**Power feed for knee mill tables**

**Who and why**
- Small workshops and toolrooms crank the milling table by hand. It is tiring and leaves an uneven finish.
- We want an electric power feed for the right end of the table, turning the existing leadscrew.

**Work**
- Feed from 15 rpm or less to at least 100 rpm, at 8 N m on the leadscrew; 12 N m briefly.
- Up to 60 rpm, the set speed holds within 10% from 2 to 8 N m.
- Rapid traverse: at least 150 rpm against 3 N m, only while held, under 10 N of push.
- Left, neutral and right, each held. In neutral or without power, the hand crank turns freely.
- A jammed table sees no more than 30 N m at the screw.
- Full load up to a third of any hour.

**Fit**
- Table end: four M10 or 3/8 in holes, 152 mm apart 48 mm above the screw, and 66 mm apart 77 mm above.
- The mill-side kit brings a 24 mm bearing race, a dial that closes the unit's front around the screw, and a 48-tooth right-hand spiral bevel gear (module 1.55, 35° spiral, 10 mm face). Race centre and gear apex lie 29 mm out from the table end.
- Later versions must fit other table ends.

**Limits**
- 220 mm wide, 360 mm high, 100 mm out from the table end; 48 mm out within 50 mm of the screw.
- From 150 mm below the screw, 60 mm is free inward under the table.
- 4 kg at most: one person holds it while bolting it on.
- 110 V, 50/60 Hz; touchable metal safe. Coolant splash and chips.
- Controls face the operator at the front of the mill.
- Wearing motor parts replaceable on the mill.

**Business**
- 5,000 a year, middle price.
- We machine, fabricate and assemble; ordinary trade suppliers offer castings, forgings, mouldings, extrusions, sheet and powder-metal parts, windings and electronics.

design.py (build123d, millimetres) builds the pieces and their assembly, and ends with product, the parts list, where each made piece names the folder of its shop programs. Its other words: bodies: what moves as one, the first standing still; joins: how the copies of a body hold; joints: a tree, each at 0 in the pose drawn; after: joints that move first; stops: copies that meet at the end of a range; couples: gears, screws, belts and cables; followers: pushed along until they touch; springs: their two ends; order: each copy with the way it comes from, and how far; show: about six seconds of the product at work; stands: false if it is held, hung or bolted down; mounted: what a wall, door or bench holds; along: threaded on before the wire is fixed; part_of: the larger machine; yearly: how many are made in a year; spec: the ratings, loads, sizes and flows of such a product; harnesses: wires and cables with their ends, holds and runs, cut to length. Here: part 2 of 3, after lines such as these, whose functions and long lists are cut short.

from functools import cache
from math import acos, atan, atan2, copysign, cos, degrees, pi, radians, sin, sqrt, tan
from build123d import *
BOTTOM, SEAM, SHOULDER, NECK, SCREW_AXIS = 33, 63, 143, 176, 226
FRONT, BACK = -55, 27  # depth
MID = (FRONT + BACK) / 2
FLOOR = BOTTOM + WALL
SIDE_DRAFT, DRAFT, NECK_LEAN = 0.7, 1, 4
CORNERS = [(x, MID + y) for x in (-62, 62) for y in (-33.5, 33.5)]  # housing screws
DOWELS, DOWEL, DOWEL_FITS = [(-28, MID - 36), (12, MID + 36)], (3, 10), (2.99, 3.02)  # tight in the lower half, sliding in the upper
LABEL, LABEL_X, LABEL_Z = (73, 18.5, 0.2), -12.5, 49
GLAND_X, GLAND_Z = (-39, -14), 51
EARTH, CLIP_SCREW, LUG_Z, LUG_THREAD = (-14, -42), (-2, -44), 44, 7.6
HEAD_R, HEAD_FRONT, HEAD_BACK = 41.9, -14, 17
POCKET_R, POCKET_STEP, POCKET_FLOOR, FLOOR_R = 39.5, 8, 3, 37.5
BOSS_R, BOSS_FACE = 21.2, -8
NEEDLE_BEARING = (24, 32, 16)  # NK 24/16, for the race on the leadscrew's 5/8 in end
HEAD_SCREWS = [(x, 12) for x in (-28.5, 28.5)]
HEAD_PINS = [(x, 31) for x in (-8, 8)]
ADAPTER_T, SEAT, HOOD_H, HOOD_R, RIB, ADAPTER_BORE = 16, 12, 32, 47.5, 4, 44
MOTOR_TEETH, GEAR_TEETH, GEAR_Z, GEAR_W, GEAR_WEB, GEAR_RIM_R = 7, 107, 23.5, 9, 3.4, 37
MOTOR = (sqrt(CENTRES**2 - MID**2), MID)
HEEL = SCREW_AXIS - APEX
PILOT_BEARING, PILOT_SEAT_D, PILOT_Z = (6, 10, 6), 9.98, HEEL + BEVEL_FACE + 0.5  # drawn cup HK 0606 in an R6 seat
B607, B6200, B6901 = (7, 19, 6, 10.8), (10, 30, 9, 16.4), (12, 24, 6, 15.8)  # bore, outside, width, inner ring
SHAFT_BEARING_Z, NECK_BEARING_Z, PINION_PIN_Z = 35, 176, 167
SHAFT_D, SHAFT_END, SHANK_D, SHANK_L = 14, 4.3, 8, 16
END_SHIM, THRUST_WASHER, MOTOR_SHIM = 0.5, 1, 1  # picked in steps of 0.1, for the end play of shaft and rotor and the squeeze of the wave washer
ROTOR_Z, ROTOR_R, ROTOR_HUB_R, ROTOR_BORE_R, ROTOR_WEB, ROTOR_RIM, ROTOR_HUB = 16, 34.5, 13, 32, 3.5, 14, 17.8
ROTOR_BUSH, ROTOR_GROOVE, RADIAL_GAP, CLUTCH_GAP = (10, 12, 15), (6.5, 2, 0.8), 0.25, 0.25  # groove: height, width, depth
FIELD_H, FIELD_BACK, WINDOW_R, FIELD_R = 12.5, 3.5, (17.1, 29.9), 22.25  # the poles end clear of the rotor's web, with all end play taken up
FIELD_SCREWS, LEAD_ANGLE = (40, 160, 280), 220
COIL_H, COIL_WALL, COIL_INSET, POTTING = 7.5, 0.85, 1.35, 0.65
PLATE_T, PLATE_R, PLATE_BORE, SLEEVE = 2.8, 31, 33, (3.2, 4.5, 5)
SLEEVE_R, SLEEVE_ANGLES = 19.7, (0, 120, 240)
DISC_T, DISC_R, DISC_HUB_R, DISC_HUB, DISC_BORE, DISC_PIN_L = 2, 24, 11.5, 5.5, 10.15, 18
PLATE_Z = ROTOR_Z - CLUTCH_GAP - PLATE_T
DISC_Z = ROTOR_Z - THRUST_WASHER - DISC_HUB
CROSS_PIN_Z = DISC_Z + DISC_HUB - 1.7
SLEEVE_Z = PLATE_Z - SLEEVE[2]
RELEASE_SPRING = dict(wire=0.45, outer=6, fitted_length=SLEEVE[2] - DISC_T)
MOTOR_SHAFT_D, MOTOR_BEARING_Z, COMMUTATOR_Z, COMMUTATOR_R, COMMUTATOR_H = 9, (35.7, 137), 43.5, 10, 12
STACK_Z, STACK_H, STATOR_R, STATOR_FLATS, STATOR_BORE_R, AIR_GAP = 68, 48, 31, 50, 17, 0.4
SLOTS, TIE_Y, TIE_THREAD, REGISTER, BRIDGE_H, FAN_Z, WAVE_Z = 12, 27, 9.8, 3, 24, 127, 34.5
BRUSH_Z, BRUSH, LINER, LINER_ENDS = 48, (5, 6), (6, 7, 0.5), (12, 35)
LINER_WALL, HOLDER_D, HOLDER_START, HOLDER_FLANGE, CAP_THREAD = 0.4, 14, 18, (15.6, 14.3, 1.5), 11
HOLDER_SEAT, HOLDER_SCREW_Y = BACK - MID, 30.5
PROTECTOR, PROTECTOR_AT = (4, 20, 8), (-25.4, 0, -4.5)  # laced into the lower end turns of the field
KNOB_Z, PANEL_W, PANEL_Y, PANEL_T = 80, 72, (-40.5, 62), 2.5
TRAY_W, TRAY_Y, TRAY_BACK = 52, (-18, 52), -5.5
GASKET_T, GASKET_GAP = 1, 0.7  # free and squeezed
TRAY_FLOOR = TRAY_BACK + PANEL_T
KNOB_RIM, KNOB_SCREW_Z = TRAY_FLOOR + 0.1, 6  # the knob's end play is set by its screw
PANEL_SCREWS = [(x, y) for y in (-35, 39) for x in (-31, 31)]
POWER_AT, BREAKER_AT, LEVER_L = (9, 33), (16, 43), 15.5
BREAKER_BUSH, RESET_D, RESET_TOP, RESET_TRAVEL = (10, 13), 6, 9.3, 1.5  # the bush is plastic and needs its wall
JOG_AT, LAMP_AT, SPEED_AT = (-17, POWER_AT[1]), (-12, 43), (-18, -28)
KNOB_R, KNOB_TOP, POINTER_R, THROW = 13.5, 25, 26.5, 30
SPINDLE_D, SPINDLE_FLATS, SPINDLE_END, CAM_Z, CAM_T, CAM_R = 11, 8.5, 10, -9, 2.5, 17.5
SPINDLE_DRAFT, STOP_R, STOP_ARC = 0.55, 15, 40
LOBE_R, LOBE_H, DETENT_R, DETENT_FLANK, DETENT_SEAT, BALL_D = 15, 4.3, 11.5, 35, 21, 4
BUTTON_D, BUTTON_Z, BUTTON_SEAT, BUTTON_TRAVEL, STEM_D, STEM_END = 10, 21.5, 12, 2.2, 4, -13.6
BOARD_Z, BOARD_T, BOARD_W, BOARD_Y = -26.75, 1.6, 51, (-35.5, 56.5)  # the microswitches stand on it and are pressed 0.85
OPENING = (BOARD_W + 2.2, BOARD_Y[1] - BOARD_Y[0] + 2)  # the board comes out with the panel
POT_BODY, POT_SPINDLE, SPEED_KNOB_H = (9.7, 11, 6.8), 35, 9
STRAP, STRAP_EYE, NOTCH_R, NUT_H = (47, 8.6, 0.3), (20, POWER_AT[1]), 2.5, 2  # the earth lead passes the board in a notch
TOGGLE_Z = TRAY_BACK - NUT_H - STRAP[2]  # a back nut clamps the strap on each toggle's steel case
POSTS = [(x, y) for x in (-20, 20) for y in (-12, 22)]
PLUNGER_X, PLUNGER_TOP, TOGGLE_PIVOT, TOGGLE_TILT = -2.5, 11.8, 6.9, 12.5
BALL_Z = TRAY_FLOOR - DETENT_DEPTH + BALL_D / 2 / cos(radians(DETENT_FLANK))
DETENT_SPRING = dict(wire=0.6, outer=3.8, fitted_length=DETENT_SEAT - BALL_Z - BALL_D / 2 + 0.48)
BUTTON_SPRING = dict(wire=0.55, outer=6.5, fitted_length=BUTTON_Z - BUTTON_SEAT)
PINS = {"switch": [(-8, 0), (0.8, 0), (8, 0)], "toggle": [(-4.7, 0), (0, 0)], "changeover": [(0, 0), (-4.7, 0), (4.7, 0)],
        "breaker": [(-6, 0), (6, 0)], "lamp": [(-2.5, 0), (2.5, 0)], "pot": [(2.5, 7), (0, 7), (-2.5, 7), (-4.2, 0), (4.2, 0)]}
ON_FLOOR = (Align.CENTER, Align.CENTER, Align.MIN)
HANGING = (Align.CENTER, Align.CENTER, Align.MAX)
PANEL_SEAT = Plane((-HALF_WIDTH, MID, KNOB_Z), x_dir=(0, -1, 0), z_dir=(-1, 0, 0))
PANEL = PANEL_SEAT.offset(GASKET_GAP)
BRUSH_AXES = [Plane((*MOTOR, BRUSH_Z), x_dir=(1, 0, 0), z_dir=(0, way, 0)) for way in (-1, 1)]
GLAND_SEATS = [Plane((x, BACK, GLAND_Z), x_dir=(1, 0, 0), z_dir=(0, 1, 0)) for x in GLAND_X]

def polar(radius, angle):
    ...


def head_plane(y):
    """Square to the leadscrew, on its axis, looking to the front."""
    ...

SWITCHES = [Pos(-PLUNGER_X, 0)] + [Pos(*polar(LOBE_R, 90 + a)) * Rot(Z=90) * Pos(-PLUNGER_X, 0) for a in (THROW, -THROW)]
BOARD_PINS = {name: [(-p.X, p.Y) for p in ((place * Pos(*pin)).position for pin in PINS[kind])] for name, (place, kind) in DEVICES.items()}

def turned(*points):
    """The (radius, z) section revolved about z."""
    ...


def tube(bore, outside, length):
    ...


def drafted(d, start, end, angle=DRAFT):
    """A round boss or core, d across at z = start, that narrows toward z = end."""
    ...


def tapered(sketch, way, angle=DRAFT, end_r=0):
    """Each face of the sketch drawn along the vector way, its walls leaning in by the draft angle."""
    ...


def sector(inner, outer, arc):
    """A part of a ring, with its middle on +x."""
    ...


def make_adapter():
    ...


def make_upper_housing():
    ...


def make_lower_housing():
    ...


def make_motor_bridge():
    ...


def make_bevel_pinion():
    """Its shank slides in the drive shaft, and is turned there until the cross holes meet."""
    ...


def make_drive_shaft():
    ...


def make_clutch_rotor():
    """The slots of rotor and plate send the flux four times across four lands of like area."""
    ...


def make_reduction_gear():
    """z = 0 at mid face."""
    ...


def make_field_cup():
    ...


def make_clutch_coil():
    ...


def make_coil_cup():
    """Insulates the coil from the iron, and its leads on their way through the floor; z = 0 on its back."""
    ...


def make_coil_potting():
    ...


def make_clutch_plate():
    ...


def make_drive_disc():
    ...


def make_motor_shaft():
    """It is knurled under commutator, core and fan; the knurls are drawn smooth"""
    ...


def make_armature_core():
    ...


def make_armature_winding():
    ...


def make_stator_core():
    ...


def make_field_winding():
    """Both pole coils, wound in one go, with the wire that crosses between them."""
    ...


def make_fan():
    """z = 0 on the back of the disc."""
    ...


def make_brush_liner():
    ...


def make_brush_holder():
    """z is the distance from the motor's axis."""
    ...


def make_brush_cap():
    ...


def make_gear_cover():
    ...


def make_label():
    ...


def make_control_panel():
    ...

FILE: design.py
def gasket_outline():
    with BuildSketch() as outline:
        with Locations((0, sum(PANEL_Y) / 2)):
            RectangleRounded(PANEL_W - 1, PANEL_Y[1] - PANEL_Y[0] - 1, 1.5)
        with Locations([(x + copysign(5, x), y) for x, y in PANEL_SCREWS]):
            SlotCenterToCenter(10, 3.2, mode=Mode.SUBTRACT)
    return outline.sketch


def make_panel_gasket():
    """Self-adhesive closed-cell foam, drawn free."""
    with BuildPart() as gasket:
        with BuildSketch():
            add(gasket_outline())
            with Locations((0, sum(BOARD_Y) / 2)):
                RectangleRounded(TRAY_W + 0.6, OPENING[1], 2, mode=Mode.SUBTRACT)
        extrude(amount=GASKET_T)
    return gasket.part


def spindle_end(play=0):
    """The cam's two flats, and the knob's socket for them."""
    with BuildSketch(Plane.XY.offset(TRAY_FLOOR)) as section:
        Circle((SPINDLE_D - 0.2 + play) / 2)
        Rectangle(SPINDLE_D + 1, SPINDLE_FLATS + play, mode=Mode.INTERSECT)
    return tapered(section.sketch, (0, 0, SPINDLE_END + 2 * play - TRAY_FLOOR), SPINDLE_DRAFT)


def pointer_relief():
    """The room under the knob's pointer, where the toggles stand."""
    with BuildPart() as relief:
        with BuildSketch(Plane.YZ):
            with BuildLine():
                arc = RadiusArc((POINTER_R - 7.5, 3), (POINTER_R + 1, 17.5), 17)
                Polyline(arc @ 1, (POINTER_R + 1, -5), (POINTER_R - 8, -5), arc @ 0)
            make_face()
        extrude(amount=5, both=True)
    return relief.part


def direction_knob_moulding():
    rim = KNOB_RIM
    with BuildPart() as knob:
        with BuildSketch(Plane.XY.offset(rim)) as grip:
            Circle(KNOB_R + 0.3)
            with PolarLocations(KNOB_R + 2.3, 8, start_angle=22.5):
                Circle(3.8, mode=Mode.SUBTRACT)
            fillet(grip.vertices(), 1.2)
        add(tapered(grip.sketch, (0, 0, KNOB_TOP - rim), 0.7))
        with Locations((0, 0, KNOB_TOP + 0.2 - 60)):
            Sphere(60, rotation=(0, 90, 0), mode=Mode.INTERSECT)
        with BuildSketch(Plane.XY.offset(rim)) as pointer:
            with BuildLine():
                FilletPolyline((5.5, 0), (5.5, 10), (2.3, 16), (2.3, POINTER_R + 0.3), (-2.3, POINTER_R + 0.3), (-2.3, 16), (-5.5, 10), (-5.5, 0),
                               radius=[2, 2, 8, 1.8, 1.8, 8, 2, 2], close=True)
            make_face()
        blade = tapered(pointer.sketch, (0, 0, KNOB_TOP - 2.2 - rim), 0.7)[0]
        add(blade.fillet(1.2, blade.edges().group_by(Axis.Z)[-1]))
        add(pointer_relief(), mode=Mode.SUBTRACT)
        with BuildSketch(Plane.XY.offset(rim)) as coring:
            Circle(KNOB_R - 3.7)
            Circle(SPINDLE_D / 2 + 2.1, mode=Mode.SUBTRACT)
            Rectangle(7, KNOB_R, align=(Align.CENTER, Align.MIN), mode=Mode.SUBTRACT)
            fillet(coring.vertices(), 0.8)
        add(tapered(coring.sketch, (0, 0, KNOB_TOP - 3.2 - rim), 0.7), mode=Mode.SUBTRACT)
        add(spindle_end(0.2), mode=Mode.SUBTRACT)
        add(drafted(BUTTON_D + 1.3, KNOB_TOP + 1, BUTTON_Z - BUTTON_TRAVEL), mode=Mode.SUBTRACT)  # clears the stub of the button's gate
        add(drafted(7.5, KNOB_TOP, BUTTON_SEAT), mode=Mode.SUBTRACT)
        Hole(STEM_D / 2 + 0.15)
        with Locations((0, DETENT_R)):
            add(drafted(BALL_D + 0.3, rim, DETENT_SEAT, 0.5), mode=Mode.SUBTRACT)
    return knob.part


def make_direction_knob():
    with BuildPart() as knob:
        add(direction_knob_moulding())
        with Locations(Location((0, 0, KNOB_SCREW_Z), (90, 0, 0))):
            Cylinder(1.5, 2 * KNOB_R, align=ON_FLOOR, mode=Mode.SUBTRACT)
    return knob.part


def make_direction_cam():
    """Its lobe presses one direction switch at each end of the throw."""
    back = CAM_Z - CAM_T
    with BuildPart() as cam:
        add(drafted(2 * CAM_R, CAM_Z, back))
        add(drafted(SPINDLE_D, CAM_Z, TRAY_FLOOR, SPINDLE_DRAFT))
        add(spindle_end())
        with BuildSketch(Plane.XZ.offset(-LOBE_R + 0.7)):
            Polygon((-6.5, back), (-5, back - LOBE_H / 2), (-1.3, back - LOBE_H), (1.3, back - LOBE_H), (5, back - LOBE_H / 2), (6.5, back), align=None)
        extrude(amount=1.6, both=True)
        extrude(Pos(Z=back) * sector(STOP_R - 0.4, CAM_R + 1, STOP_ARC + 2 * THROW), CAM_T, dir=(0, 0, 1), mode=Mode.SUBTRACT)
        add(drafted(STEM_D + 0.6, SPINDLE_END, back, 0.5), mode=Mode.SUBTRACT)
    return cam.part


def make_rapid_button():
    r, head, groove = STEM_D / 2, BUTTON_D / 2, CAM_Z - CAM_T
    with BuildPart() as button:
        with BuildSketch(Plane.XZ):
            with BuildLine():
                side = Polyline((0, KNOB_TOP + 0.9), (0, STEM_END), (r - 0.3, STEM_END), (r, STEM_END + 0.3), (r, groove - 0.65), (1.6, groove - 0.65), (1.6, groove),
                                (r, groove), (r, BUTTON_Z - 0.05), (head, BUTTON_Z), (head, KNOB_TOP))
                RadiusArc(side @ 1, side @ 0, -15)
            make_face()
        revolve(axis=Axis.Z)
    return button.part


def make_speed_knob():
    """z = 0 at its rim."""
    with BuildPart() as knob:
        with BuildSketch() as grip:
            Circle(9)
            with PolarLocations(9.6, 14, start_angle=90):
                Circle(1.3, mode=Mode.SUBTRACT)
        add(tapered(grip.sketch, (0, 0, SPEED_KNOB_H), 1.5))
        add(drafted(13.5, 0, SPEED_KNOB_H - 2), mode=Mode.SUBTRACT)
        add(drafted(9, SPEED_KNOB_H - 2, 0))
        add(drafted(5.96, 0, SPEED_KNOB_H - 2, 0.55), mode=Mode.SUBTRACT)  # for a 6 mm split shaft with 18 splines
        with Locations((0, 5, SPEED_KNOB_H)):
            Box(1, 5, 0.4, align=HANGING, mode=Mode.SUBTRACT)  # index line
    return knob.part


def make_earth_strap():
    """Bonds the metal bushes of both toggle switches."""
    with BuildPart() as strap:
        with BuildSketch():
            with Locations((0, POWER_AT[1])):
                RectangleRounded(*STRAP[:2], 2)
            for places, d in (([POWER_AT, JOG_AT], 6.2), ([STRAP_EYE], 2)):
                with Locations(places):
                    Circle(d / 2, mode=Mode.SUBTRACT)
        extrude(amount=STRAP[2])
    return strap.part


def make_circuit_board():
    """Seen from inside the housing, so its x is the panel's -x."""
    with BuildPart() as board:
        with BuildSketch():
            with Locations((0, sum(BOARD_Y) / 2)):
                Rectangle(BOARD_W, BOARD_Y[1] - BOARD_Y[0])
            with Locations(POSTS):
                Circle(1.6, mode=Mode.SUBTRACT)
            with Locations(sum(BOARD_PINS.values(), [])):
                Circle(0.6, mode=Mode.SUBTRACT)
            with Locations((-BOARD_W / 2, STRAP_EYE[1])):
                Circle(NOTCH_R, mode=Mode.SUBTRACT)
        extrude(amount=BOARD_T)
    return board.part


def make_spring(wire, outer, fitted_length):
    return tube(outer - 2 * wire, outer, fitted_length)


# Bought parts
def make_screw(d, length, head_d, head_h, socket=0):
    """A cap screw with its hexagon socket, or a pan head with its cross."""
    with BuildPart() as screw:
        Cylinder(head_d / 2, head_h, align=ON_FLOOR)
        fillet(screw.edges().sort_by(Axis.Z)[-1], head_h * (0.1 if socket else 0.5))
        Cylinder(d / 2, length, align=HANGING)
        with BuildSketch(Plane.XY.offset(head_h)):
            if socket:
                RegularPolygon(socket / 2, 6, major_radius=False)
            else:
                Rectangle(d, d / 4)
                Rectangle(d / 4, d)
        extrude(amount=-0.55 * head_h, mode=Mode.SUBTRACT)
    return screw.part


def make_set_screw(d, length):
    with BuildPart() as screw:
        add(turned((0, -length), (0.38 * d, -length), (d / 2, 0.12 * d - length), (d / 2, 0), (0, 0)))
        with BuildSketch():
            RegularPolygon(d / 4, 6, major_radius=False)
        extrude(amount=-2.3, mode=Mode.SUBTRACT)
    return screw.part


def make_panel_screw():
    with BuildPart() as screw:
        add(turned((0, 0), (3.36, 0), (1.5, -1.86), (1.5, -8), (0, -8)))
        with BuildSketch():
            RegularPolygon(1, 6, major_radius=False)
        extrude(amount=-1.3, mode=Mode.SUBTRACT)
    return screw.part


def make_nut(d, flats, height):
    with BuildPart() as nut:
        with BuildSketch():
            RegularPolygon(flats / 2, 6, major_radius=False)
        extrude(amount=height)
        Hole(d / 2)
    return nut.part


def make_rings(bore, outside, width, ring):
    def balls(play):
        return Pos(Z=width / 3 - play) * tube(ring - 1 - 2 * play, outside - 1, width / 3 + 2 * play)

    return tube(bore, ring, width) - balls(0.03), tube(ring + 0.6, outside, width) + balls(0)


def make_needle_ring():
    bore, outside, width = NEEDLE_BEARING
    lip, race, r = bore / 2 + 0.6, bore / 2 + 2.5, outside / 2
    return turned((lip, 0), (r, 0), (r, width - 0.4), (r - 0.4, width), (race, width), (race - 0.3, width - 0.5), (race - 0.6, width), (lip, width),
                  (lip, width - 2), (race, width - 2), (race, 2), (lip, 2))


def make_pilot_cup():
    bore, outside, width = PILOT_BEARING
    return tube(bore + 0.8, outside, width) - Pos(Z=1) * tube(bore, outside - 1, width - 2)


def make_needles(bore, d, length, count):
    with BuildPart() as needles:
        add(tube(bore + 0.9 * d, bore + 1.45 * d, length))
        with PolarLocations((bore + d) / 2, count):
            Cylinder(d / 2 - 0.01, length, align=ON_FLOOR)
    return needles.part


def make_spring_pin(d, length):
    with BuildPart() as pin:
        Cylinder(d / 2, length)
        Hole(0.3 * d)
        with Locations((0, d / 2)):
            Box(0.12 * d, d, length, mode=Mode.SUBTRACT)
    return pin.part


def make_wave_washer():
    inner, outer = (Edge.make_spline([(*polar(r, a), 0.45 + 0.45 * cos(radians(3 * a))) for a in range(0, 360, 10)], periodic=True) for r in (7.6, 9.3))
    return Solid.extrude(Face.make_surface_from_curves(inner, outer), (0, 0, 0.3))


def make_e_clip():
    with BuildPart() as clip:
        add(tube(3.2, 7, 0.6))
        with Locations((2.5, 0)):
            Box(5, 2.7, 2, mode=Mode.SUBTRACT)
    return clip.part


def make_commutator():
    r, bore = COMMUTATOR_R, MOTOR_SHAFT_D / 2
    return turned((bore, 0), (r, 0), (r, COMMUTATOR_H - 2.5), (r + 1, COMMUTATOR_H - 2.5), (r + 1, COMMUTATOR_H), (bore, COMMUTATOR_H))


def make_brush():
    with BuildPart() as brush:
        with Locations((0, 0, COMMUTATOR_R + 16)):
            Box(*BRUSH, 17, align=HANGING)
        Cylinder(COMMUTATOR_R, 20, rotation=(90, 0, 0), mode=Mode.SUBTRACT)
    return brush.part


def make_brush_spring():
    start, end = COMMUTATOR_R + 16, LINER_ENDS[1]
    return turned((1.8, start), (2.3, start), (2.3, end), (4.4, end), (4.4, end + 0.6), (0, end + 0.6), (0, end), (1.8, end))


def make_gland():
    with BuildPart() as gland:
        add(make_nut(6, 15, 3.5))
        add(turned((3, -8), (6, -8), (6, 5.5), (8.4, 5.5), (8.4, 17), (6, 22), (3, 22)))
    return gland.part


def make_cable_clip():
    """z = 0 under the foot, on the screw's axis; the wires run along x."""
    with BuildPart() as clip:
        with BuildSketch(Plane.YZ):
            with Locations((11, 3.7)):
                Circle(3.7)
            with Locations((-5, 0)):
                Rectangle(16, 2.4, align=Align.MIN)
            with Locations((11, 3.7)):
                Circle(2.5, mode=Mode.SUBTRACT)
        extrude(amount=5, both=True)
        Hole(2.2)
    return clip.part


def make_device(kind, case, bush_d, bush_l, bore, back=TRAY_BACK, stroke=0):
    """A control that is nutted to the panel, z = 0 on its shoulder. Its long pins are soldered in the board, then cropped."""
    with BuildPart() as device:
        Box(*case, align=HANGING)
        Cylinder(bush_d / 2, bush_l, align=ON_FLOOR)
        with Locations(PINS[kind]):
            Cylinder(0.4, back - BOARD_Z + BOARD_T + 1.2, align=HANGING)
        add(turned((0, -2.1 - stroke), (bore / 2 + 1, -2.1 - stroke), (bore / 2 + 1, -1), (bore / 2, -1), (bore / 2, bush_l), (0, bush_l)), mode=Mode.SUBTRACT)
    return device.part


def make_toggle_lever():
    with BuildPart() as lever:
        Sphere(2.1)
        add(turned((0, 0), (1.1, 0), (2.2, LEVER_L - 1.8), (1.6, LEVER_L - 0.5), (0, LEVER_L)))
    return lever.part


def make_potentiometer():
    """It stands on the board by three pins and two lugs; only its plastic spindle reaches the panel."""
    with BuildPart() as pot:
        Box(*POT_BODY, align=ON_FLOOR)
        with Locations([(x, y, 2) for x, y in PINS["pot"]]):
            Cylinder(0.5, 5, align=HANGING)
        with Locations([(x, y - 1, 2) for x, y in PINS["pot"][:3]]):
            Box(1, 3, 0.6)
        add(turned((0, 1), (3.85, 1), (3.85, 2.1), (3, 2.1), (3, POT_BODY[2]), (0, POT_BODY[2])), mode=Mode.SUBTRACT)
    return pot.part


def make_pot_shaft():
    with BuildPart() as shaft:
        add(turned((0, 1.05), (3.8, 1.05), (3.8, 2.05), (2.95, 2.05), (2.95, POT_SPINDLE - 7), (3, POT_SPINDLE - 7), (3, POT_SPINDLE), (0, POT_SPINDLE)))
        with Locations((0, 0, POT_SPINDLE)):
            Box(1, 7, 7, align=HANGING, mode=Mode.SUBTRACT)
            with PolarLocations(3, 18):
                Box(0.5, 0.4, 7, align=HANGING, mode=Mode.SUBTRACT)
    return shaft.part


def make_microswitch():
    with BuildPart() as switch:
        Box(19.8, 6.4, 10.2, align=ON_FLOOR)
        with Locations(PINS["switch"]):
            Cylinder(0.55, 3.5, align=HANGING)
        with Locations((PLUNGER_X, 0, 10.2)):
            Hole(1.05, 3.4)
    return switch.part


def make_dowel():
    with BuildPart() as dowel:
        Cylinder(DOWEL[0] / 2, DOWEL[1], align=ON_FLOOR)
        chamfer(dowel.edges().filter_by(GeomType.CIRCLE), 0.3)
    return dowel.part


def make_ring_nut(d, outside, height):
    with BuildPart() as nut:
        add(tube(d, outside, height))
        with PolarLocations(outside / 2, 24):
            Cylinder(0.35, height, align=ON_FLOOR, mode=Mode.SUBTRACT)
    return nut.part


def make_tip(d, length, collar=0, edge=0.4):
    """A round-ended plunger, button or lens, from z = 0 up."""
    with BuildPart() as tip:
        Cylinder(d / 2, length, align=ON_FLOOR)
        fillet(tip.edges().sort_by(Axis.Z)[-1], edge * d)
        if collar:
            Cylinder(collar / 2, 1.05, align=ON_FLOOR)
    return tip.part


if __name__ == "__main__":
    def on_motor(z):
        return Pos(*MOTOR, z)

    def on_panel(at, z):
        return PANEL.location * Pos(*at, z)

    def over(at):
        return Pos(*at) * Rot(X=180)

    mesh = Rot(Z=degrees(atan2(MOTOR[1], MOTOR[0])))
    panel, brushes = PANEL.location, [axis.location for axis in BRUSH_AXES]
    switches = [panel * Pos(Z=BOARD_Z) * place for place in SWITCHES]
    flat = SPINDLE_FLATS / 2 - (KNOB_SCREW_Z - 1 - TRAY_FLOOR) * tan(radians(SPINDLE_DRAFT))
    motor_inner, motor_outer = make_rings(*B607)
    shaft_inner, shaft_outer = make_rings(*B6200)
    neck_inner, neck_outer = make_rings(*B6901)
    toggle, changeover = (make_device(kind, (13.2, 7.9, 9.7), 6, 9, 4.3, TOGGLE_Z) for kind in ("toggle", "changeover"))
    lever, sleeves = make_toggle_lever(), [(*polar(SLEEVE_R, a), SLEEVE_Z) for a in SLEEVE_ANGLES]
    assembly = Compound(children=[
        head_plane(HEAD_BACK + SEAT).location * make_adapter(),  # Adapter-1
        Location() * make_upper_housing(),  # Upper housing-1
        Location() * make_lower_housing(),  # Lower housing-1
        Location() * make_gear_cover(),  # Gear cover-1
        Pos(LABEL_X, FRONT, SEAM) * Rot(X=90 + DRAFT) * Pos(Y=LABEL_Z - SEAM) * make_label(),  # Label-1
        *[head_plane(POCKET_FLOOR).location * Pos(*at) * make_screw(6, 25, 10, 6, 5) for at in HEAD_SCREWS],  # Head screw
        *[head_plane(HEAD_BACK).location * Pos(*at) * make_spring_pin(5, 14) for at in HEAD_PINS],  # Head pin
        head_plane(BOSS_FACE + NEEDLE_BEARING[2]).location * make_needle_ring(),  # Needle bearing ring-1
        head_plane(BOSS_FACE + NEEDLE_BEARING[2] - 2.1).location * make_needles(NEEDLE_BEARING[0], 2.5, NEEDLE_BEARING[2] - 4.2, 22),  # Needle bearing rollers-1
        *[over((*at, BOTTOM + 5)) * make_screw(4, 35, 7, 4, 3) for at in CORNERS],  # Housing screw
        *[Pos(*at, SEAM - DOWEL[1] / 2) * make_dowel() for at in DOWELS],  # Dowel
        Pos(Z=HEEL) * make_bevel_pinion(),  # Bevel pinion-1
        Pos(Z=PILOT_Z) * make_pilot_cup(),  # Pilot bearing cup-1
        Pos(Z=PILOT_Z + 1.1) * make_needles(PILOT_BEARING[0], 1.5, PILOT_BEARING[2] - 2.2, 9),  # Pilot bearing rollers-1
        Pos(Z=NECK_BEARING_Z) * neck_inner,  # Neck bearing inner-1
        Pos(Z=NECK_BEARING_Z) * neck_outer,  # Neck bearing outer-1
        Pos(Z=SHAFT_END) * make_drive_shaft(),  # Drive shaft-1
        Pos(Z=PINION_PIN_Z) * Rot(Y=90) * make_spring_pin(3, SHAFT_D),  # Cross pin-1
        Pos(Z=CROSS_PIN_Z) * Rot(Y=90) * Rot(Z=90) * make_spring_pin(3, DISC_PIN_L),  # Disc pin-1
        Pos(Z=SHAFT_BEARING_Z) * shaft_inner,  # Shaft bearing inner-1
        Pos(Z=SHAFT_BEARING_Z) * shaft_outer,  # Shaft bearing outer-1
        Pos(Z=SHAFT_BEARING_Z + B6200[2]) * tube(10.05, 16, END_SHIM),  # End shim-1
        Pos(Z=BOTTOM) * make_field_cup(),  # Field cup-1
        over((0, 0, BOTTOM - FIELD_BACK)) * make_coil_cup(),  # Coil cup-1
        over((0, 0, BOTTOM - FIELD_BACK - COIL_WALL)) * make_clutch_coil(),  # Clutch coil-1
        over((0, 0, BOTTOM - FIELD_BACK - COIL_WALL - COIL_H)) * make_coil_potting(),  # Coil potting-1
        *[Pos(*polar(FIELD_R, a), FLOOR) * make_screw(3, 6, 5.6, 2.4) for a in FIELD_SCREWS],  # Field screw
        Pos(Z=ROTOR_Z) * mesh * make_clutch_rotor(),  # Clutch rotor-1
        Pos(Z=ROTOR_Z + (ROTOR_HUB - ROTOR_BUSH[2]) / 2) * tube(*ROTOR_BUSH),  # Rotor bush-1
        Pos(Z=GEAR_Z) * mesh * make_reduction_gear(),  # Reduction gear-1
        *[Pos(Z=z - THRUST_WASHER) * tube(10.05, 16, THRUST_WASHER) for z in (SHAFT_BEARING_Z, ROTOR_Z)],  # Thrust washer
        Pos(Z=PLATE_Z) * make_clutch_plate(),  # Clutch plate-1
        Pos(Z=DISC_Z) * make_drive_disc(),  # Drive disc-1
        *[Pos(*at) * tube(*SLEEVE) for at in sleeves],  # Drive sleeve
        *[Pos(*at) * make_spring(**RELEASE_SPRING) for at in sleeves],  # Release spring
        *[over(at) * tube(3.2, 7, 0.5) for at in sleeves],  # Sleeve washer
        *[over(at) * Pos(Z=0.5) * make_screw(3, 8, 5.6, 2.4) for at in sleeves],  # Sleeve screw
        over((0, 0, DISC_Z)) * tube(6.4, 18, 1.6),  # Shaft washer-1
        over((0, 0, DISC_Z - 1.6)) * make_nut(6, 10, 3.2),  # Lock nut-1
        on_motor(GEAR_Z) * mesh * make_motor_shaft(),  # Motor shaft-1
        on_motor(STACK_Z) * make_armature_core(),  # Armature core-1
        on_motor(STACK_Z) * make_armature_winding(),  # Armature winding-1
        on_motor(COMMUTATOR_Z) * make_commutator(),  # Commutator-1
        over((*MOTOR, FAN_Z + 8)) * make_fan(),  # Fan-1
        *[on_motor(z) * motor_inner for z in MOTOR_BEARING_Z],  # Motor bearing inner
        *[on_motor(z) * motor_outer for z in MOTOR_BEARING_Z],  # Motor bearing outer
        on_motor(WAVE_Z) * make_wave_washer(),  # Wave washer-1
        on_motor(MOTOR_BEARING_Z[1] + B607[2]) * tube(13, 18.9, MOTOR_SHIM),  # Motor shim-1
        on_motor(STACK_Z) * make_stator_core(),  # Stator core-1
        on_motor(STACK_Z) * make_field_winding(),  # Field winding-1
        on_motor(STACK_Z) * Pos(*PROTECTOR_AT) * Box(*PROTECTOR),  # Thermal protector-1
        on_motor(STACK_Z + STACK_H) * make_motor_bridge(),  # Motor bridge-1
        *[on_motor(STACK_Z + STACK_H + BRIDGE_H) * Pos(Y=y) * make_screw(4, 80, 7, 4, 3) for y in (-TIE_Y, TIE_Y)],  # Motor screw
        *[place * make_brush_holder() for place in brushes],  # Brush holder
        *[over((MOTOR[0], MID + y, BRUSH_Z - HOLDER_D / 2 + 0.1 - 6)) * make_set_screw(4, 6) for y in (-HOLDER_SCREW_Y, HOLDER_SCREW_Y)],  # Holder screw
        *[place * make_brush_liner() for place in brushes],  # Brush liner
        *[place * make_brush() for place in brushes],  # Carbon brush
        *[place * make_brush_spring() for place in brushes],  # Brush spring
        *[place * Pos(Z=LINER_ENDS[1] + 0.6) * make_brush_cap() for place in brushes],  # Brush cap
        *[seat.location * make_gland() for seat in GLAND_SEATS],  # Cable gland
        Pos(*EARTH, LUG_Z + 1.6) * make_screw(4, 8, 8, 3.1),  # Earth screw-1
        Pos(*EARTH, LUG_Z) * tube(4.3, 8, 1.6),  # Earth washer-1
        Pos(*CLIP_SCREW, LUG_Z) * make_cable_clip(),  # Cable clip-1
        Pos(*CLIP_SCREW, LUG_Z + 2.4) * make_screw(4, 8, 8, 3.1),  # Clip screw-1
        panel * make_control_panel(),  # Control panel-1
        PANEL_SEAT.location * make_panel_gasket(),  # Panel gasket-1
        *[on_panel(at, PANEL_T) * make_panel_screw() for at in PANEL_SCREWS],  # Panel screw
        panel * make_direction_knob(),  # Direction knob-1
        on_panel((0, -flat - 8), KNOB_SCREW_Z) * Rot(X=90) * make_set_screw(3, 8),  # Knob screw-1
        panel * make_direction_cam(),  # Direction cam-1
        on_panel((0, DETENT_R), BALL_Z) * Sphere(BALL_D / 2),  # Detent ball-1
        on_panel((0, DETENT_R), DETENT_SEAT - DETENT_SPRING["fitted_length"]) * make_spring(**DETENT_SPRING),  # Detent spring-1
        panel * make_rapid_button(),  # Rapid button-1
        on_panel((0, 0), BUTTON_SEAT) * make_spring(**BUTTON_SPRING),  # Button spring-1
        on_panel((0, 0), CAM_Z - CAM_T - 0.6) * Rot(Z=90) * make_e_clip(),  # Button clip-1
        on_panel((0, 0), TOGGLE_Z) * make_earth_strap(),  # Earth strap-1
        on_panel(POWER_AT, TOGGLE_Z) * toggle,  # Power switch-1
        on_panel(POWER_AT, TOGGLE_Z + TOGGLE_PIVOT) * Rot(Y=-TOGGLE_TILT) * lever,  # Power lever-1
        on_panel(JOG_AT, TOGGLE_Z) * changeover,  # Jog switch-1
        on_panel(JOG_AT, TOGGLE_Z + TOGGLE_PIVOT) * Rot(Y=-TOGGLE_TILT) * lever,  # Jog lever-1
        *[on_panel(at, z) * make_nut(6, 8, NUT_H) for z in (TRAY_FLOOR, TRAY_BACK - NUT_H) for at in (POWER_AT, JOG_AT)],  # Switch nut
        on_panel(BREAKER_AT, TRAY_BACK) * make_device("breaker", (17, 11, 19), *BREAKER_BUSH, RESET_D + 0.1, stroke=RESET_TRAVEL),  # Breaker-1
        on_panel(BREAKER_AT, TRAY_BACK - 2.1) * make_tip(RESET_D, RESET_TOP - TRAY_BACK + 2.1, RESET_D + 1.9, 0.08),  # Breaker button-1
        on_panel(BREAKER_AT, TRAY_FLOOR) * make_ring_nut(BREAKER_BUSH[0], 12.5, 3),  # Breaker nut-1
        on_panel(LAMP_AT, TRAY_BACK) * make_device("lamp", (9, 9, 14), 7, 6, 5.6),  # Lamp-1
        on_panel(LAMP_AT, TRAY_BACK - 2.1) * make_tip(5.5, 11, 7.4),  # Lamp lens-1
        on_panel(SPEED_AT, BOARD_Z) * make_potentiometer(),  # Potentiometer-1
        on_panel(SPEED_AT, BOARD_Z) * make_pot_shaft(),  # Potentiometer shaft-1
        on_panel(LAMP_AT, TRAY_FLOOR) * make_nut(7, 10, NUT_H),  # Panel nut-1
        on_panel(SPEED_AT, PANEL_T + 0.4) * make_speed_knob(),  # Speed knob-1
        on_panel((0, 0), BOARD_Z) * Rot(Y=180) * make_circuit_board(),  # Circuit board-1
        *[on_panel(at, BOARD_Z - BOARD_T) * Rot(Y=180) * make_screw(2.9, 9.5, 5.5, 2.4) for at in POSTS],  # Board screw
        *[place * make_microswitch() for place in switches],  # Microswitch
        *[place * Pos(PLUNGER_X, 0, PLUNGER_TOP - 4) * make_tip(2, 4) for place in switches],  # Switch plunger
    ])


def made(folder, material, finish, **more):
    return {"folder": folder, "material": material, "finish": finish, **more}


def bought(name, material, finish, grams, **more):
    return {"bought": name, "material": material, "finish": finish, "grams": grams, **more}


def thread(male, d, pitch, start, end):
    return {"threads": [{"male": male, "d": d, "pitch": pitch, "from": [0, 0, start], "to": [0, 0, end]}]}


def copies(name, count):
    return [f"{name}-{k + 1}" for k in range(count)]


def put(names, way=None, travel=40, **more):
    """A step of the assembly: the first copy of each name, unless the name is numbered or a group."""
    names = [n if n[0] == "@" or n[-1].isdigit() else n + "-1" for n in ([names] if isinstance(names, str) else names)]
    return {"put": names, **({"from": way, "travel": travel} if way else {}), **more}


def group(name, way, travel, *steps, **more):
    """What is built aside, and the step that puts it in."""
    return [{"group": name, "steps": list(steps)}, put("@" + name, way, travel, **more)]


def past_lever(bush):
    """The way off a toggle: along its bush, then along its leaning lever."""
    way = copysign(1, bush)
    return [[bush, 0, 0], [14 * way, -3.1 * way, 0], [15 * way, 0, 0]]


def panel_point(x, y, z):
    return list(PANEL.from_local_coords((x, y, z)))


def joint(name, kind, on, moves, at, axis, **more):
    return {"name": name, "type": kind, "on": on, "moves": moves, "at": at, "axis": axis, **more}


def cord(name, gland, socket, kind, cores, runs, *wires, **ends):
    """A cord that comes in through a gland; its cores go on to a plug on the board."""
    x = GLAND_X[gland]
    return {"name": name, "after": "Cable clip-1",
            "ends": {"outside": {"by": "open", "at": [x, BACK + 70, GLAND_Z], "out": FORE}, "strip": {"by": "strip", "at": [x, BACK - 11, GLAND_Z], "along": FORE},
                     "plug": {"board": "Circuit board-1", "ref": socket, "fitted_in_place": True}, **ends},
            "holds": {"gland": {"by": f"Cable gland-{gland + 1}", "at": [x, BACK + 7, GLAND_Z], "along": FORE}},
            "runs": [["outside", 63, "gland", 18, "strip"], *runs],
            "cables": [{"kind": f"{len(cores)}x{kind} cable", "d": 6, "from": "outside", "to": "strip",
                        "cores": [[net, str(k + 1), str(k + 1), colour, amps] for k, (net, _, colour, amps) in enumerate(cores)]}],
            "wires": [[net, f"strip.{k + 1}", to, f"{kind} mm2 {colour}", amps] for k, (net, to, colour, amps) in enumerate(cores)] + list(wires)}


AMPS, CLUTCH_AMPS = 2.4, 0.056  # near the peak of 15.5 N m (10 N m takes 1.8 A); the coil at its running 85 C
UP, DOWN, LEFT, RIGHT, FORE, AFT = [0, 0, 1], [0, 0, -1], [-1, 0, 0], [1, 0, 0], [0, -1, 0], [0, 1, 0]
WHITE, BLUE, CAST = "#e4e2da paint", "#6fa8cc plastic", "aluminium A380"
NEEDLE, BRUSH_UNIT = "needle roller bearing NK 24/16, 24 x 32 x 16", "carbon brush 5 x 6 x 16 on a spring with a round brass end"
MICRO, POT = "changeover microswitch 19.8 x 6.4, 10 A 125 V, pin plunger, round board pins", "upright PCB potentiometer 9 mm, 10k linear, no bush, splined plastic shaft 35"
POWER, JOG = (f"toggle switch M6, {kind}, 6 A 125 V, steel case, wire-wrap pins" for kind in ("on-off, SPST", "on-on, SPDT"))
PILOT = "drawn cup needle roller bearing HK 0606, 6 x 10 x 6"
BREAKER, LAMP = "thermal circuit breaker 3.15 A 250 V, push to reset, plastic M10 bush, PCB pins", "neon indicator lamp 110 V 0.1 W with resistor, M7, green, wire leads"
PLUNGERS = ["rapid", "left", "right"]

product = {
    "name": "Milling machine power feed",
    "yearly": 5000,
    "part_of": "knee milling machine",
    "stands": False,
    "mounted": ["Adapter-1"],
    "spec": {
        "volts": 110, "watts": 250, "size": [195, None, 324],
        "mates": [["Adapter-1", "table end of a knee mill"], ["Needle bearing rollers-1", "inner race 24"], ["Bevel pinion-1", "spiral bevel gear, 48 teeth"]],
        "work": [{"drive": "direction", "by": "finger", "out": "left switch", "travel": 0.8, "newtons": 1.5},
                 {"drive": "rapid", "by": "finger", "out": "rapid switch", "travel": 0.8, "newtons": 1.5}],
        "loads": [{"joint": "freewheel", "newton_metres": 3.4}, {"joint": "direction", "newton_metres": 2}],
    },
    "pieces": {
        "Adapter": made("adapter", CAST, "#e2dcd8 paint"),
        "Upper housing": made("upper_housing", CAST, WHITE, inside="aluminium"),
        "Lower housing": made("lower_housing", CAST, WHITE),
        "Gear cover": made("gear_cover", "PP", "#5b93b5 plastic"),
        "Label": made("label", "polyester film", "black plastic"),
        "Bevel pinion": made("bevel_pinion", "case-hardening steel 16MnCr5", "steel"),
        "Drive shaft": made("drive_shaft", "steel C45", "steel"),
        "Field cup": made("field_cup", "sintered steel", "grey steel"),
        "Clutch coil": made("clutch_coil", "copper winding", "copper"),
        "Coil cup": made("coil_cup", "PA6-GF30 V0", "black plastic"),
        "Coil potting": made("coil_potting", "cast epoxy", "black plastic"),
        "Clutch rotor": made("clutch_rotor", "sintered steel", "grey steel"),
        "Reduction gear": made("reduction_gear", "PA6-GF30", "#efe9d2 plastic"),
        "Clutch plate": made("clutch_plate", "steel DC01", "steel"),
        "Drive disc": made("drive_disc", "sintered steel", "grey steel"),
        "Release spring": made("release_spring", "spring steel", "steel"),
        "Motor shaft": made("motor_shaft", "alloy steel 42CrMo4", "steel"),
        "Armature core": made("armature_core", "electrical steel M400-50A", "grey steel"),
        "Armature winding": made("armature_winding", "copper winding", "copper"),
        "Stator core": made("stator_core", "electrical steel M400-50A", "grey steel"),
        "Field winding": made("field_winding", "copper winding", "copper"),
        "Fan": made("fan", "PA6-GF30", "white plastic"),
        "Motor bridge": made("motor_bridge", CAST, "aluminium"),
        "Brush holder": made("brush_holder", "PBT-GF30 V0", "black plastic", **thread(False, CAP_THREAD, 1, LINER_ENDS[1], HOLDER_SEAT + HOLDER_FLANGE[2])),
        "Brush liner": made("brush_liner", "brass C260", "brass"),
        "Brush cap": made("brush_cap", "PBT-GF30 V0", "black plastic", **thread(True, CAP_THREAD, 1, 0, 6.5)),
        "Control panel": made("control_panel", "ABS V0", "#26262c plastic"),
        "Panel gasket": made("panel_gasket", "foam", "black foam"),
        "Direction knob": made("direction_knob", "ABS", BLUE),
        "Direction cam": made("direction_cam", "acetal (POM)", "white plastic"),
        "Rapid button": made("rapid_button", "ABS", "#c0281e plastic"),
        "Speed knob": made("speed_knob", "ABS", BLUE),
        "Detent spring": made("detent_spring", "spring steel", "steel"),
        "Button spring": made("button_spring", "spring steel", "steel"),
        "Earth strap": made("earth_strap", "brass C260", "tin"),

        "Circuit board": made("circuit_board", "FR4", "green"),
        # Screws in metal take a threadlocker, except the earth screw, which has its serrated washer: not listed as a join
        "Head screw": {"bought": "ISO4762 M6x25", "finish": "blackened steel"},
        "Housing screw": {"bought": "ISO4762 M4x35"},
        "Motor screw": {"bought": "ISO4762 M4x80"},
        "Field screw": {"bought": "ISO7045 M3x6"},
        "Sleeve screw": {"bought": "ISO7045 M3x8"},
        "Sleeve washer": {"bought": "ISO7089 M3"},
        "Dowel": {"bought": "ISO2338 3x10"},
        "Earth screw": {"bought": "ISO7045 M4x8"},
        "Clip screw": {"bought": "ISO7045 M4x8"},
        "Panel screw": {"bought": "ISO10642 M3x8", "finish": "blackened steel"},
        "Board screw": {"bought": "TAPPING 2.9x9.5"},
        "Holder screw": {"bought": "ISO4026 M4x6"},
        "Knob screw": {"bought": "ISO4026 M3x8"},
        "Lock nut": {"bought": "ISO4035 M6"},  # a thin nut, locked with threadlocker
        "Button clip": {"bought": "DIN6799 3.2"},
        "Detent ball": {"bought": "BALL 4"},
        **{f"{place} bearing {ring}": {"bought": f"BEARING {size}"} for place, size in (("Motor", 607), ("Shaft", 6200), ("Neck", 6901)) for ring in ("inner", "outer")},
        "Needle bearing ring": bought(NEEDLE, "bearing steel 100Cr6", "bright steel", 22),
        "Needle bearing rollers": bought(NEEDLE, "bearing steel 100Cr6", "dark steel", 10),
        "Pilot bearing cup": bought(PILOT, "bearing steel 100Cr6", "bright steel", 0.9),
        "Pilot bearing rollers": bought(PILOT, "bearing steel 100Cr6", "dark steel", 0.6),
        # The bush and the spring pins are sold oversize and are drawn as fitted
        "Rotor bush": bought("wrapped dry bush 10 x 12 x 15, PTFE-lined steel, ISO 3547", "steel", "tin", 3.5),
        "Head pin": bought("slotted spring pin ISO 8752 5 x 14", "spring steel", "blackened steel", 1.4),
        "Cross pin": bought("slotted spring pin ISO 8752 3 x 14", "spring steel", "blackened steel", 0.5),
        "Disc pin": bought("slotted spring pin ISO 8752 3 x 18", "spring steel", "blackened steel", 0.7),
        "Drive sleeve": bought("steel spacer sleeve 3.2 x 4.5 x 5", "steel", "zinc steel", 0.3),
        "Thrust washer": bought("shim ring 10 x 16 x 1, steel, DIN 988", "hardened steel", "steel", 1),
        "End shim": bought("shim ring 10 x 16 x 0.5, steel, DIN 988", "hardened steel", "steel", 0.5),
        "Motor shim": bought("shim ring 13 x 19 x 1, steel, DIN 988", "hardened steel", "steel", 1.2),
        "Shaft washer": bought("large washer ISO 7093 M6, 6.4 x 18 x 1.6", "steel", "zinc steel", 2.8),
        "Earth washer": bought("serrated lock washer DIN 6798 A 4.3", "spring steel", "zinc steel", 0.2),  # its height takes in the ring terminal
        "Wave washer": bought("wave spring washer for bearing 607, 18.6 x 15.2 x 0.3, 50 N", "spring steel", "bright steel", 0.3, flexible=True),
        "Commutator": bought("commutator, 24 copper bars on phenolic, 20 x 9 x 12", "copper", "copper", 18),
        "Thermal protector": bought("thermal cut-out for windings, 130 C, self-holding, 8 A, sleeved, with leads", "PET", "white plastic", 1.5),
        "Carbon brush": bought(BRUSH_UNIT, "carbon graphite", "black", 0.8),
        "Brush spring": bought(BRUSH_UNIT, "brass", "brass", 0.6),
        "Cable gland": bought("nylon cord gland M12 x 1.5 for a tapped wall, closed on a 6 mm cord", "PA6", "black plastic", 4, **thread(True, 12, 1.5, 0, -8)),
        "Cable clip": bought("nylon wire clamp for a 5 mm bundle, M4 foot", "PA6", "black plastic", 0.6),
        "Power switch": bought(POWER, "thermoset plastic", "nickel", 3.5, **thread(True, 6, 0.75, 0, 9)),
        "Power lever": bought(POWER, "brass", "chrome", 0.9),
        "Jog switch": bought(JOG, "thermoset plastic", "nickel", 3.5, **thread(True, 6, 0.75, 0, 9)),
        "Jog lever": bought(JOG, "brass", "chrome", 0.9),
        "Breaker": bought(BREAKER, "thermoset plastic", "black plastic", 8, **thread(True, BREAKER_BUSH[0], 0.75, 0.5, BREAKER_BUSH[1])),
        "Breaker button": bought(BREAKER, "PA6", "black plastic", 0.6),
        "Breaker nut": bought("knurled panel nut M10 x 0.75, 12.5 across", "brass", "nickel", 1, **thread(False, BREAKER_BUSH[0], 0.75, 0, 3)),
        "Lamp": bought(LAMP, "PC", "black plastic", 2, **thread(True, 7, 0.75, 0.5, 6)),
        "Lamp lens": bought(LAMP, "PC", "clear green", 0.3),
        "Potentiometer": bought(POT, "PBT", "black plastic", 1.6),
        "Potentiometer shaft": bought(POT, "PBT", "black plastic", 1.2),
        "Switch nut": bought("panel nut M6 x 0.75, 8 across flats", "brass", "nickel", 0.5, **thread(False, 6, 0.75, 0, 2)),
        "Panel nut": bought("panel nut M7 x 0.75, 10 across flats", "brass", "nickel", 0.8, **thread(False, 7, 0.75, 0, 2)),
        "Microswitch": bought(MICRO, "PBT", "black plastic", 1.4),
        "Switch plunger": bought(MICRO, "PBT", "red plastic", 0.02),
    },
    "bodies": {
        "frame": ["Lower housing-1"],
        "armature": ["Motor shaft-1", "Armature core-1", "Armature winding-1", "Commutator-1", "Fan-1", *copies("Motor bearing inner", 2)],
        "gear": ["Reduction gear-1", "Clutch rotor-1", "Rotor bush-1"],
        "spindle": ["Drive shaft-1", "Bevel pinion-1", "Neck bearing inner-1", "Shaft bearing inner-1", "Drive disc-1", "End shim-1", "Shaft washer-1", "Lock nut-1",
                    "Cross pin-1", "Disc pin-1", *copies("Thrust washer", 2)],
        "plate": ["Clutch plate-1", *copies("Drive sleeve", 3), *copies("Sleeve washer", 3), *copies("Sleeve screw", 3)],
        "knob": ["Direction knob-1", "Direction cam-1", "Knob screw-1"],
        "ball": ["Detent ball-1"],
        "button": ["Rapid button-1", "Button clip-1"],
        "speed knob": ["Speed knob-1", "Potentiometer shaft-1"],
        "power lever": ["Power lever-1"],
        "jog lever": ["Jog lever-1"],
        "reset button": ["Breaker button-1"],
        **{f"{name} plunger": [f"Switch plunger-{k + 1}"] for k, name in enumerate(PLUNGERS)},
    },
    "joins": [
        ["Needle bearing ring-1", "Upper housing-1", "press"], ["Pilot bearing cup-1", "Upper housing-1", "press"],
        ["Neck bearing inner-1", "Bevel pinion-1", "press"], ["Shaft bearing inner-1", "Drive shaft-1", "press"],
        ["Rotor bush-1", "Clutch rotor-1", "press"], ["Reduction gear-1", "Clutch rotor-1", "overmould"],
        # The windings are held by their impregnating resin, and the armature's ends are hot-staked in the commutator's hooks
        ["Thermal protector-1", "Field winding-1", "glue"], ["Field winding-1", "Stator core-1", "glue"], ["Armature winding-1", "Armature core-1", "glue"],
        ["Armature winding-1", "Commutator-1", "weld"], ["Gear cover-1", "Lower housing-1", "snap"], ["Label-1", "Lower housing-1", "glue"],
        ["Speed knob-1", "Potentiometer shaft-1", "press"], ["Panel gasket-1", "Control panel-1", "glue"],
        *[["Coil potting-1", name, "glue"] for name in ("Field cup-1", "Coil cup-1", "Clutch coil-1")],
        *[[name, "Motor shaft-1", "press"] for name in ("Armature core-1", "Commutator-1", "Fan-1", *copies("Motor bearing inner", 2))],
        *[[name, part, "press"] for name in copies("Head pin", 2) for part in ("Adapter-1", "Upper housing-1")],
        *[[name, "Drive shaft-1", "press"] for name in ("Cross pin-1", "Disc pin-1")], ["Cross pin-1", "Bevel pinion-1", "press"],
        *[[name, "Lower housing-1", "press"] for name in (*copies("Dowel", 2), *copies("Brush holder", 2))],
        *[[f"Brush holder-{k}", f"Brush liner-{k}", "overmould"] for k in (1, 2)],
        *[[name, "Circuit board-1", "solder"] for name in (*copies("Microswitch", 3), "Power switch-1", "Jog switch-1", "Breaker-1", "Lamp-1", "Potentiometer-1")],
    ],
    "joints": [
        joint("motor", "hinge", "frame", "armature", [*MOTOR, STACK_Z], UP),
        joint("gear", "hinge", "frame", "gear", [0, 0, GEAR_Z], UP),
        # The spindle runs in the housings' bearings and the gear runs on it. The coil lifts the plate, whose friction then locks this hinge
        joint("freewheel", "hinge", "gear", "spindle", [0, 0, SHAFT_BEARING_Z], UP),
        joint("clutch", "slide", "spindle", "plate", [0, 0, PLATE_Z], UP, range=[0, CLUTCH_GAP]),
        joint("direction", "hinge", "frame", "knob", panel_point(0, 0, 0), LEFT, range=[-THROW, THROW], holds_by=["Detent ball-1", "Control panel-1"]),
        joint("detent", "slide", "knob", "ball", panel_point(0, DETENT_R, BALL_Z), LEFT, range=[0, 1.8]),
        joint("rapid", "slide", "knob", "button", panel_point(0, 0, BUTTON_Z), RIGHT, range=[0, BUTTON_TRAVEL]),
        joint("speed", "hinge", "frame", "speed knob", panel_point(*SPEED_AT, 0), RIGHT, range=[-150, 150]),
        joint("power", "hinge", "frame", "power lever", panel_point(*POWER_AT, TOGGLE_Z + TOGGLE_PIVOT), UP, range=[0, 2 * TOGGLE_TILT]),
        joint("jog", "hinge", "frame", "jog lever", panel_point(*JOG_AT, TOGGLE_Z + TOGGLE_PIVOT), UP, range=[0, 2 * TOGGLE_TILT]),
        joint("reset", "slide", "frame", "reset button", panel_point(*BREAKER_AT, RESET_TOP), RIGHT, range=[0, RESET_TRAVEL]),
        *[joint(f"{name} switch", "slide", "frame", f"{name} plunger", panel_point(*list((place * Pos(PLUNGER_X, 0)).position)[:2], BOARD_Z + PLUNGER_TOP),
                RIGHT, range=[0, 1]) for name, place in zip(PLUNGERS, SWITCHES)],
    ],
    "stops": [
        {"joint": "clutch", "at": 0, "between": ["Clutch plate-1", "Drive disc-1"]},
        {"joint": "clutch", "at": CLUTCH_GAP, "between": ["Clutch plate-1", "Clutch rotor-1"]},
        *[{"joint": "direction", "at": at, "between": ["Direction cam-1", "Control panel-1"]} for at in (-THROW, THROW)],
        {"joint": "rapid", "at": 0, "between": ["Button clip-1", "Direction cam-1"]},
        {"joint": "rapid", "at": BUTTON_TRAVEL, "between": ["Rapid button-1", "Direction knob-1"]},
    ],
    "couples": [
        {"follows": "gear", "drive": "motor", "ratio": -MOTOR_TEETH / GEAR_TEETH, "between": ["Reduction gear-1", "Motor shaft-1"]},
    ],
    "followers": [
        {"joint": "detent", "between": ["Detent ball-1", "Control panel-1"], "toward": -1},
        *[{"joint": f"{name} switch", "between": [f"Switch plunger-{k + 1}", "Direction cam-1" if k else "Rapid button-1"], "toward": -1} for k, name in enumerate(PLUNGERS)],
    ],
    "springs": [
        {"copy": "Detent spring-1", "from": ["ball", panel_point(0, DETENT_R, DETENT_SEAT - DETENT_SPRING["fitted_length"])], "to": ["knob", panel_point(0, DETENT_R, DETENT_SEAT)]},
        {"copy": "Button spring-1", "from": ["knob", panel_point(0, 0, BUTTON_SEAT)], "to": ["button", panel_point(0, 0, BUTTON_Z)]},
        *[{"copy": name, "from": ["plate", [*polar(SLEEVE_R, a), SLEEVE_Z]], "to": ["spindle", [*polar(SLEEVE_R, a), PLATE_Z - DISC_T]]}
          for name, a in zip(copies("Release spring", 3), SLEEVE_ANGLES)],
    ],
    "harnesses": [
        # Both cords are drawn cut short: they go on to the mains plug and to the limit switch box on the mill
        cord("Mains cord", 1, "J1", 0.75, [("L", "plug.1", "brown", AMPS), ("N", "plug.3", "blue", AMPS), ("PE", "earth.1", "green-yellow", 0)],
             [["strip", 120, [-20, 2, 60], [-16, -18, 86], [-14, -34, 116], "plug"], ["strip", 130, [-25, 2, 46], [-56, -4, 40], [-60, -36, 40], "earth"],
              ["earth", 118, [-36, -46, 52], [-26, -46, 76], [-40, -46, 104], [-54, -39, 112], "strap"]],
             ["PE", "earth.1", "strap.1", "0.75 mm2 green-yellow"],
             strap={"on": "Earth strap-1", "by": "solder", "at": panel_point(*STRAP_EYE, TOGGLE_Z), "out": RIGHT},
             earth={"on": "Earth screw-1", "by": "ring M4", "at": [*EARTH, LUG_Z + 1.6], "out": LEFT, "row": UP}),
        cord("Limit cord", 0, "J2", 0.5,
             [("LEFT", "plug.1", "yellow", AMPS), ("COMMON", "plug.2", "black", AMPS), ("COMMON", "plug.3", "red", AMPS), ("RIGHT", "plug.4", "white", AMPS)],
             [["strip", 95, [-36, 4, 54], [-32, -16, 58], [-20, -30, 72], "plug"]]),
        {"name": "Motor leads", "after": "Cable clip-1",
         "ends": {"plug": {"board": "Circuit board-1", "ref": "J3"},
                  "field": {"on": "Field winding-1", "by": "lead", "at": [MOTOR[0] - STATOR_BORE_R - 4.7, MID, STACK_Z - 9], "out": DOWN, "row": AFT},
                  "protector": {"on": "Thermal protector-1", "by": "lead", "out": FORE, "row": UP,
                                "at": [MOTOR[0] + PROTECTOR_AT[0], MID - PROTECTOR[1] / 2, STACK_Z + PROTECTOR_AT[2]]},
                  **{name: {"on": f"Brush liner-{k}", "by": "solder", "at": [MOTOR[0] - LINER[0] / 2, MID + y, BRUSH_Z], "out": LEFT, "after": "Holder screw-2"}
                     for name, k, y in (("front", 1, -16), ("back", 2, 16))}},
         "holds": {"clip": {"by": "Cable clip-1", "at": [CLIP_SCREW[0], CLIP_SCREW[1] + 11, LUG_Z + 3.7], "along": RIGHT},
                   "fork": {"at": [12, -31, 48], "along": RIGHT}},
         "runs": [["plug", 100, [-10, -22, 88], [-14, -36, 68], [-22, -34, 54], "clip", 15, "fork"], ["fork", 25, "front"], ["fork", 24, "field"],
                  ["fork", 32, [21, -35, 56], "protector"], ["fork", 55, [20, -20, 42], [22, -2, 45], "back"]],
         "wires": [["DRAIN", "plug.6", "front.1", "AWG20 red", AMPS], ["BRUSH", "plug.2", "back.1", "AWG20 black", AMPS],
                   ["FIELD_A", "plug.5", "field.1", "AWG20 white", AMPS], ["FIELD_B", "plug.4", "field.2", "AWG20 grey", AMPS],
                   ["COMMON", "plug.3", "protector.1", "AWG22 orange", AMPS], ["PLUS", "plug.1", "protector.2", "AWG22 violet", AMPS]]},
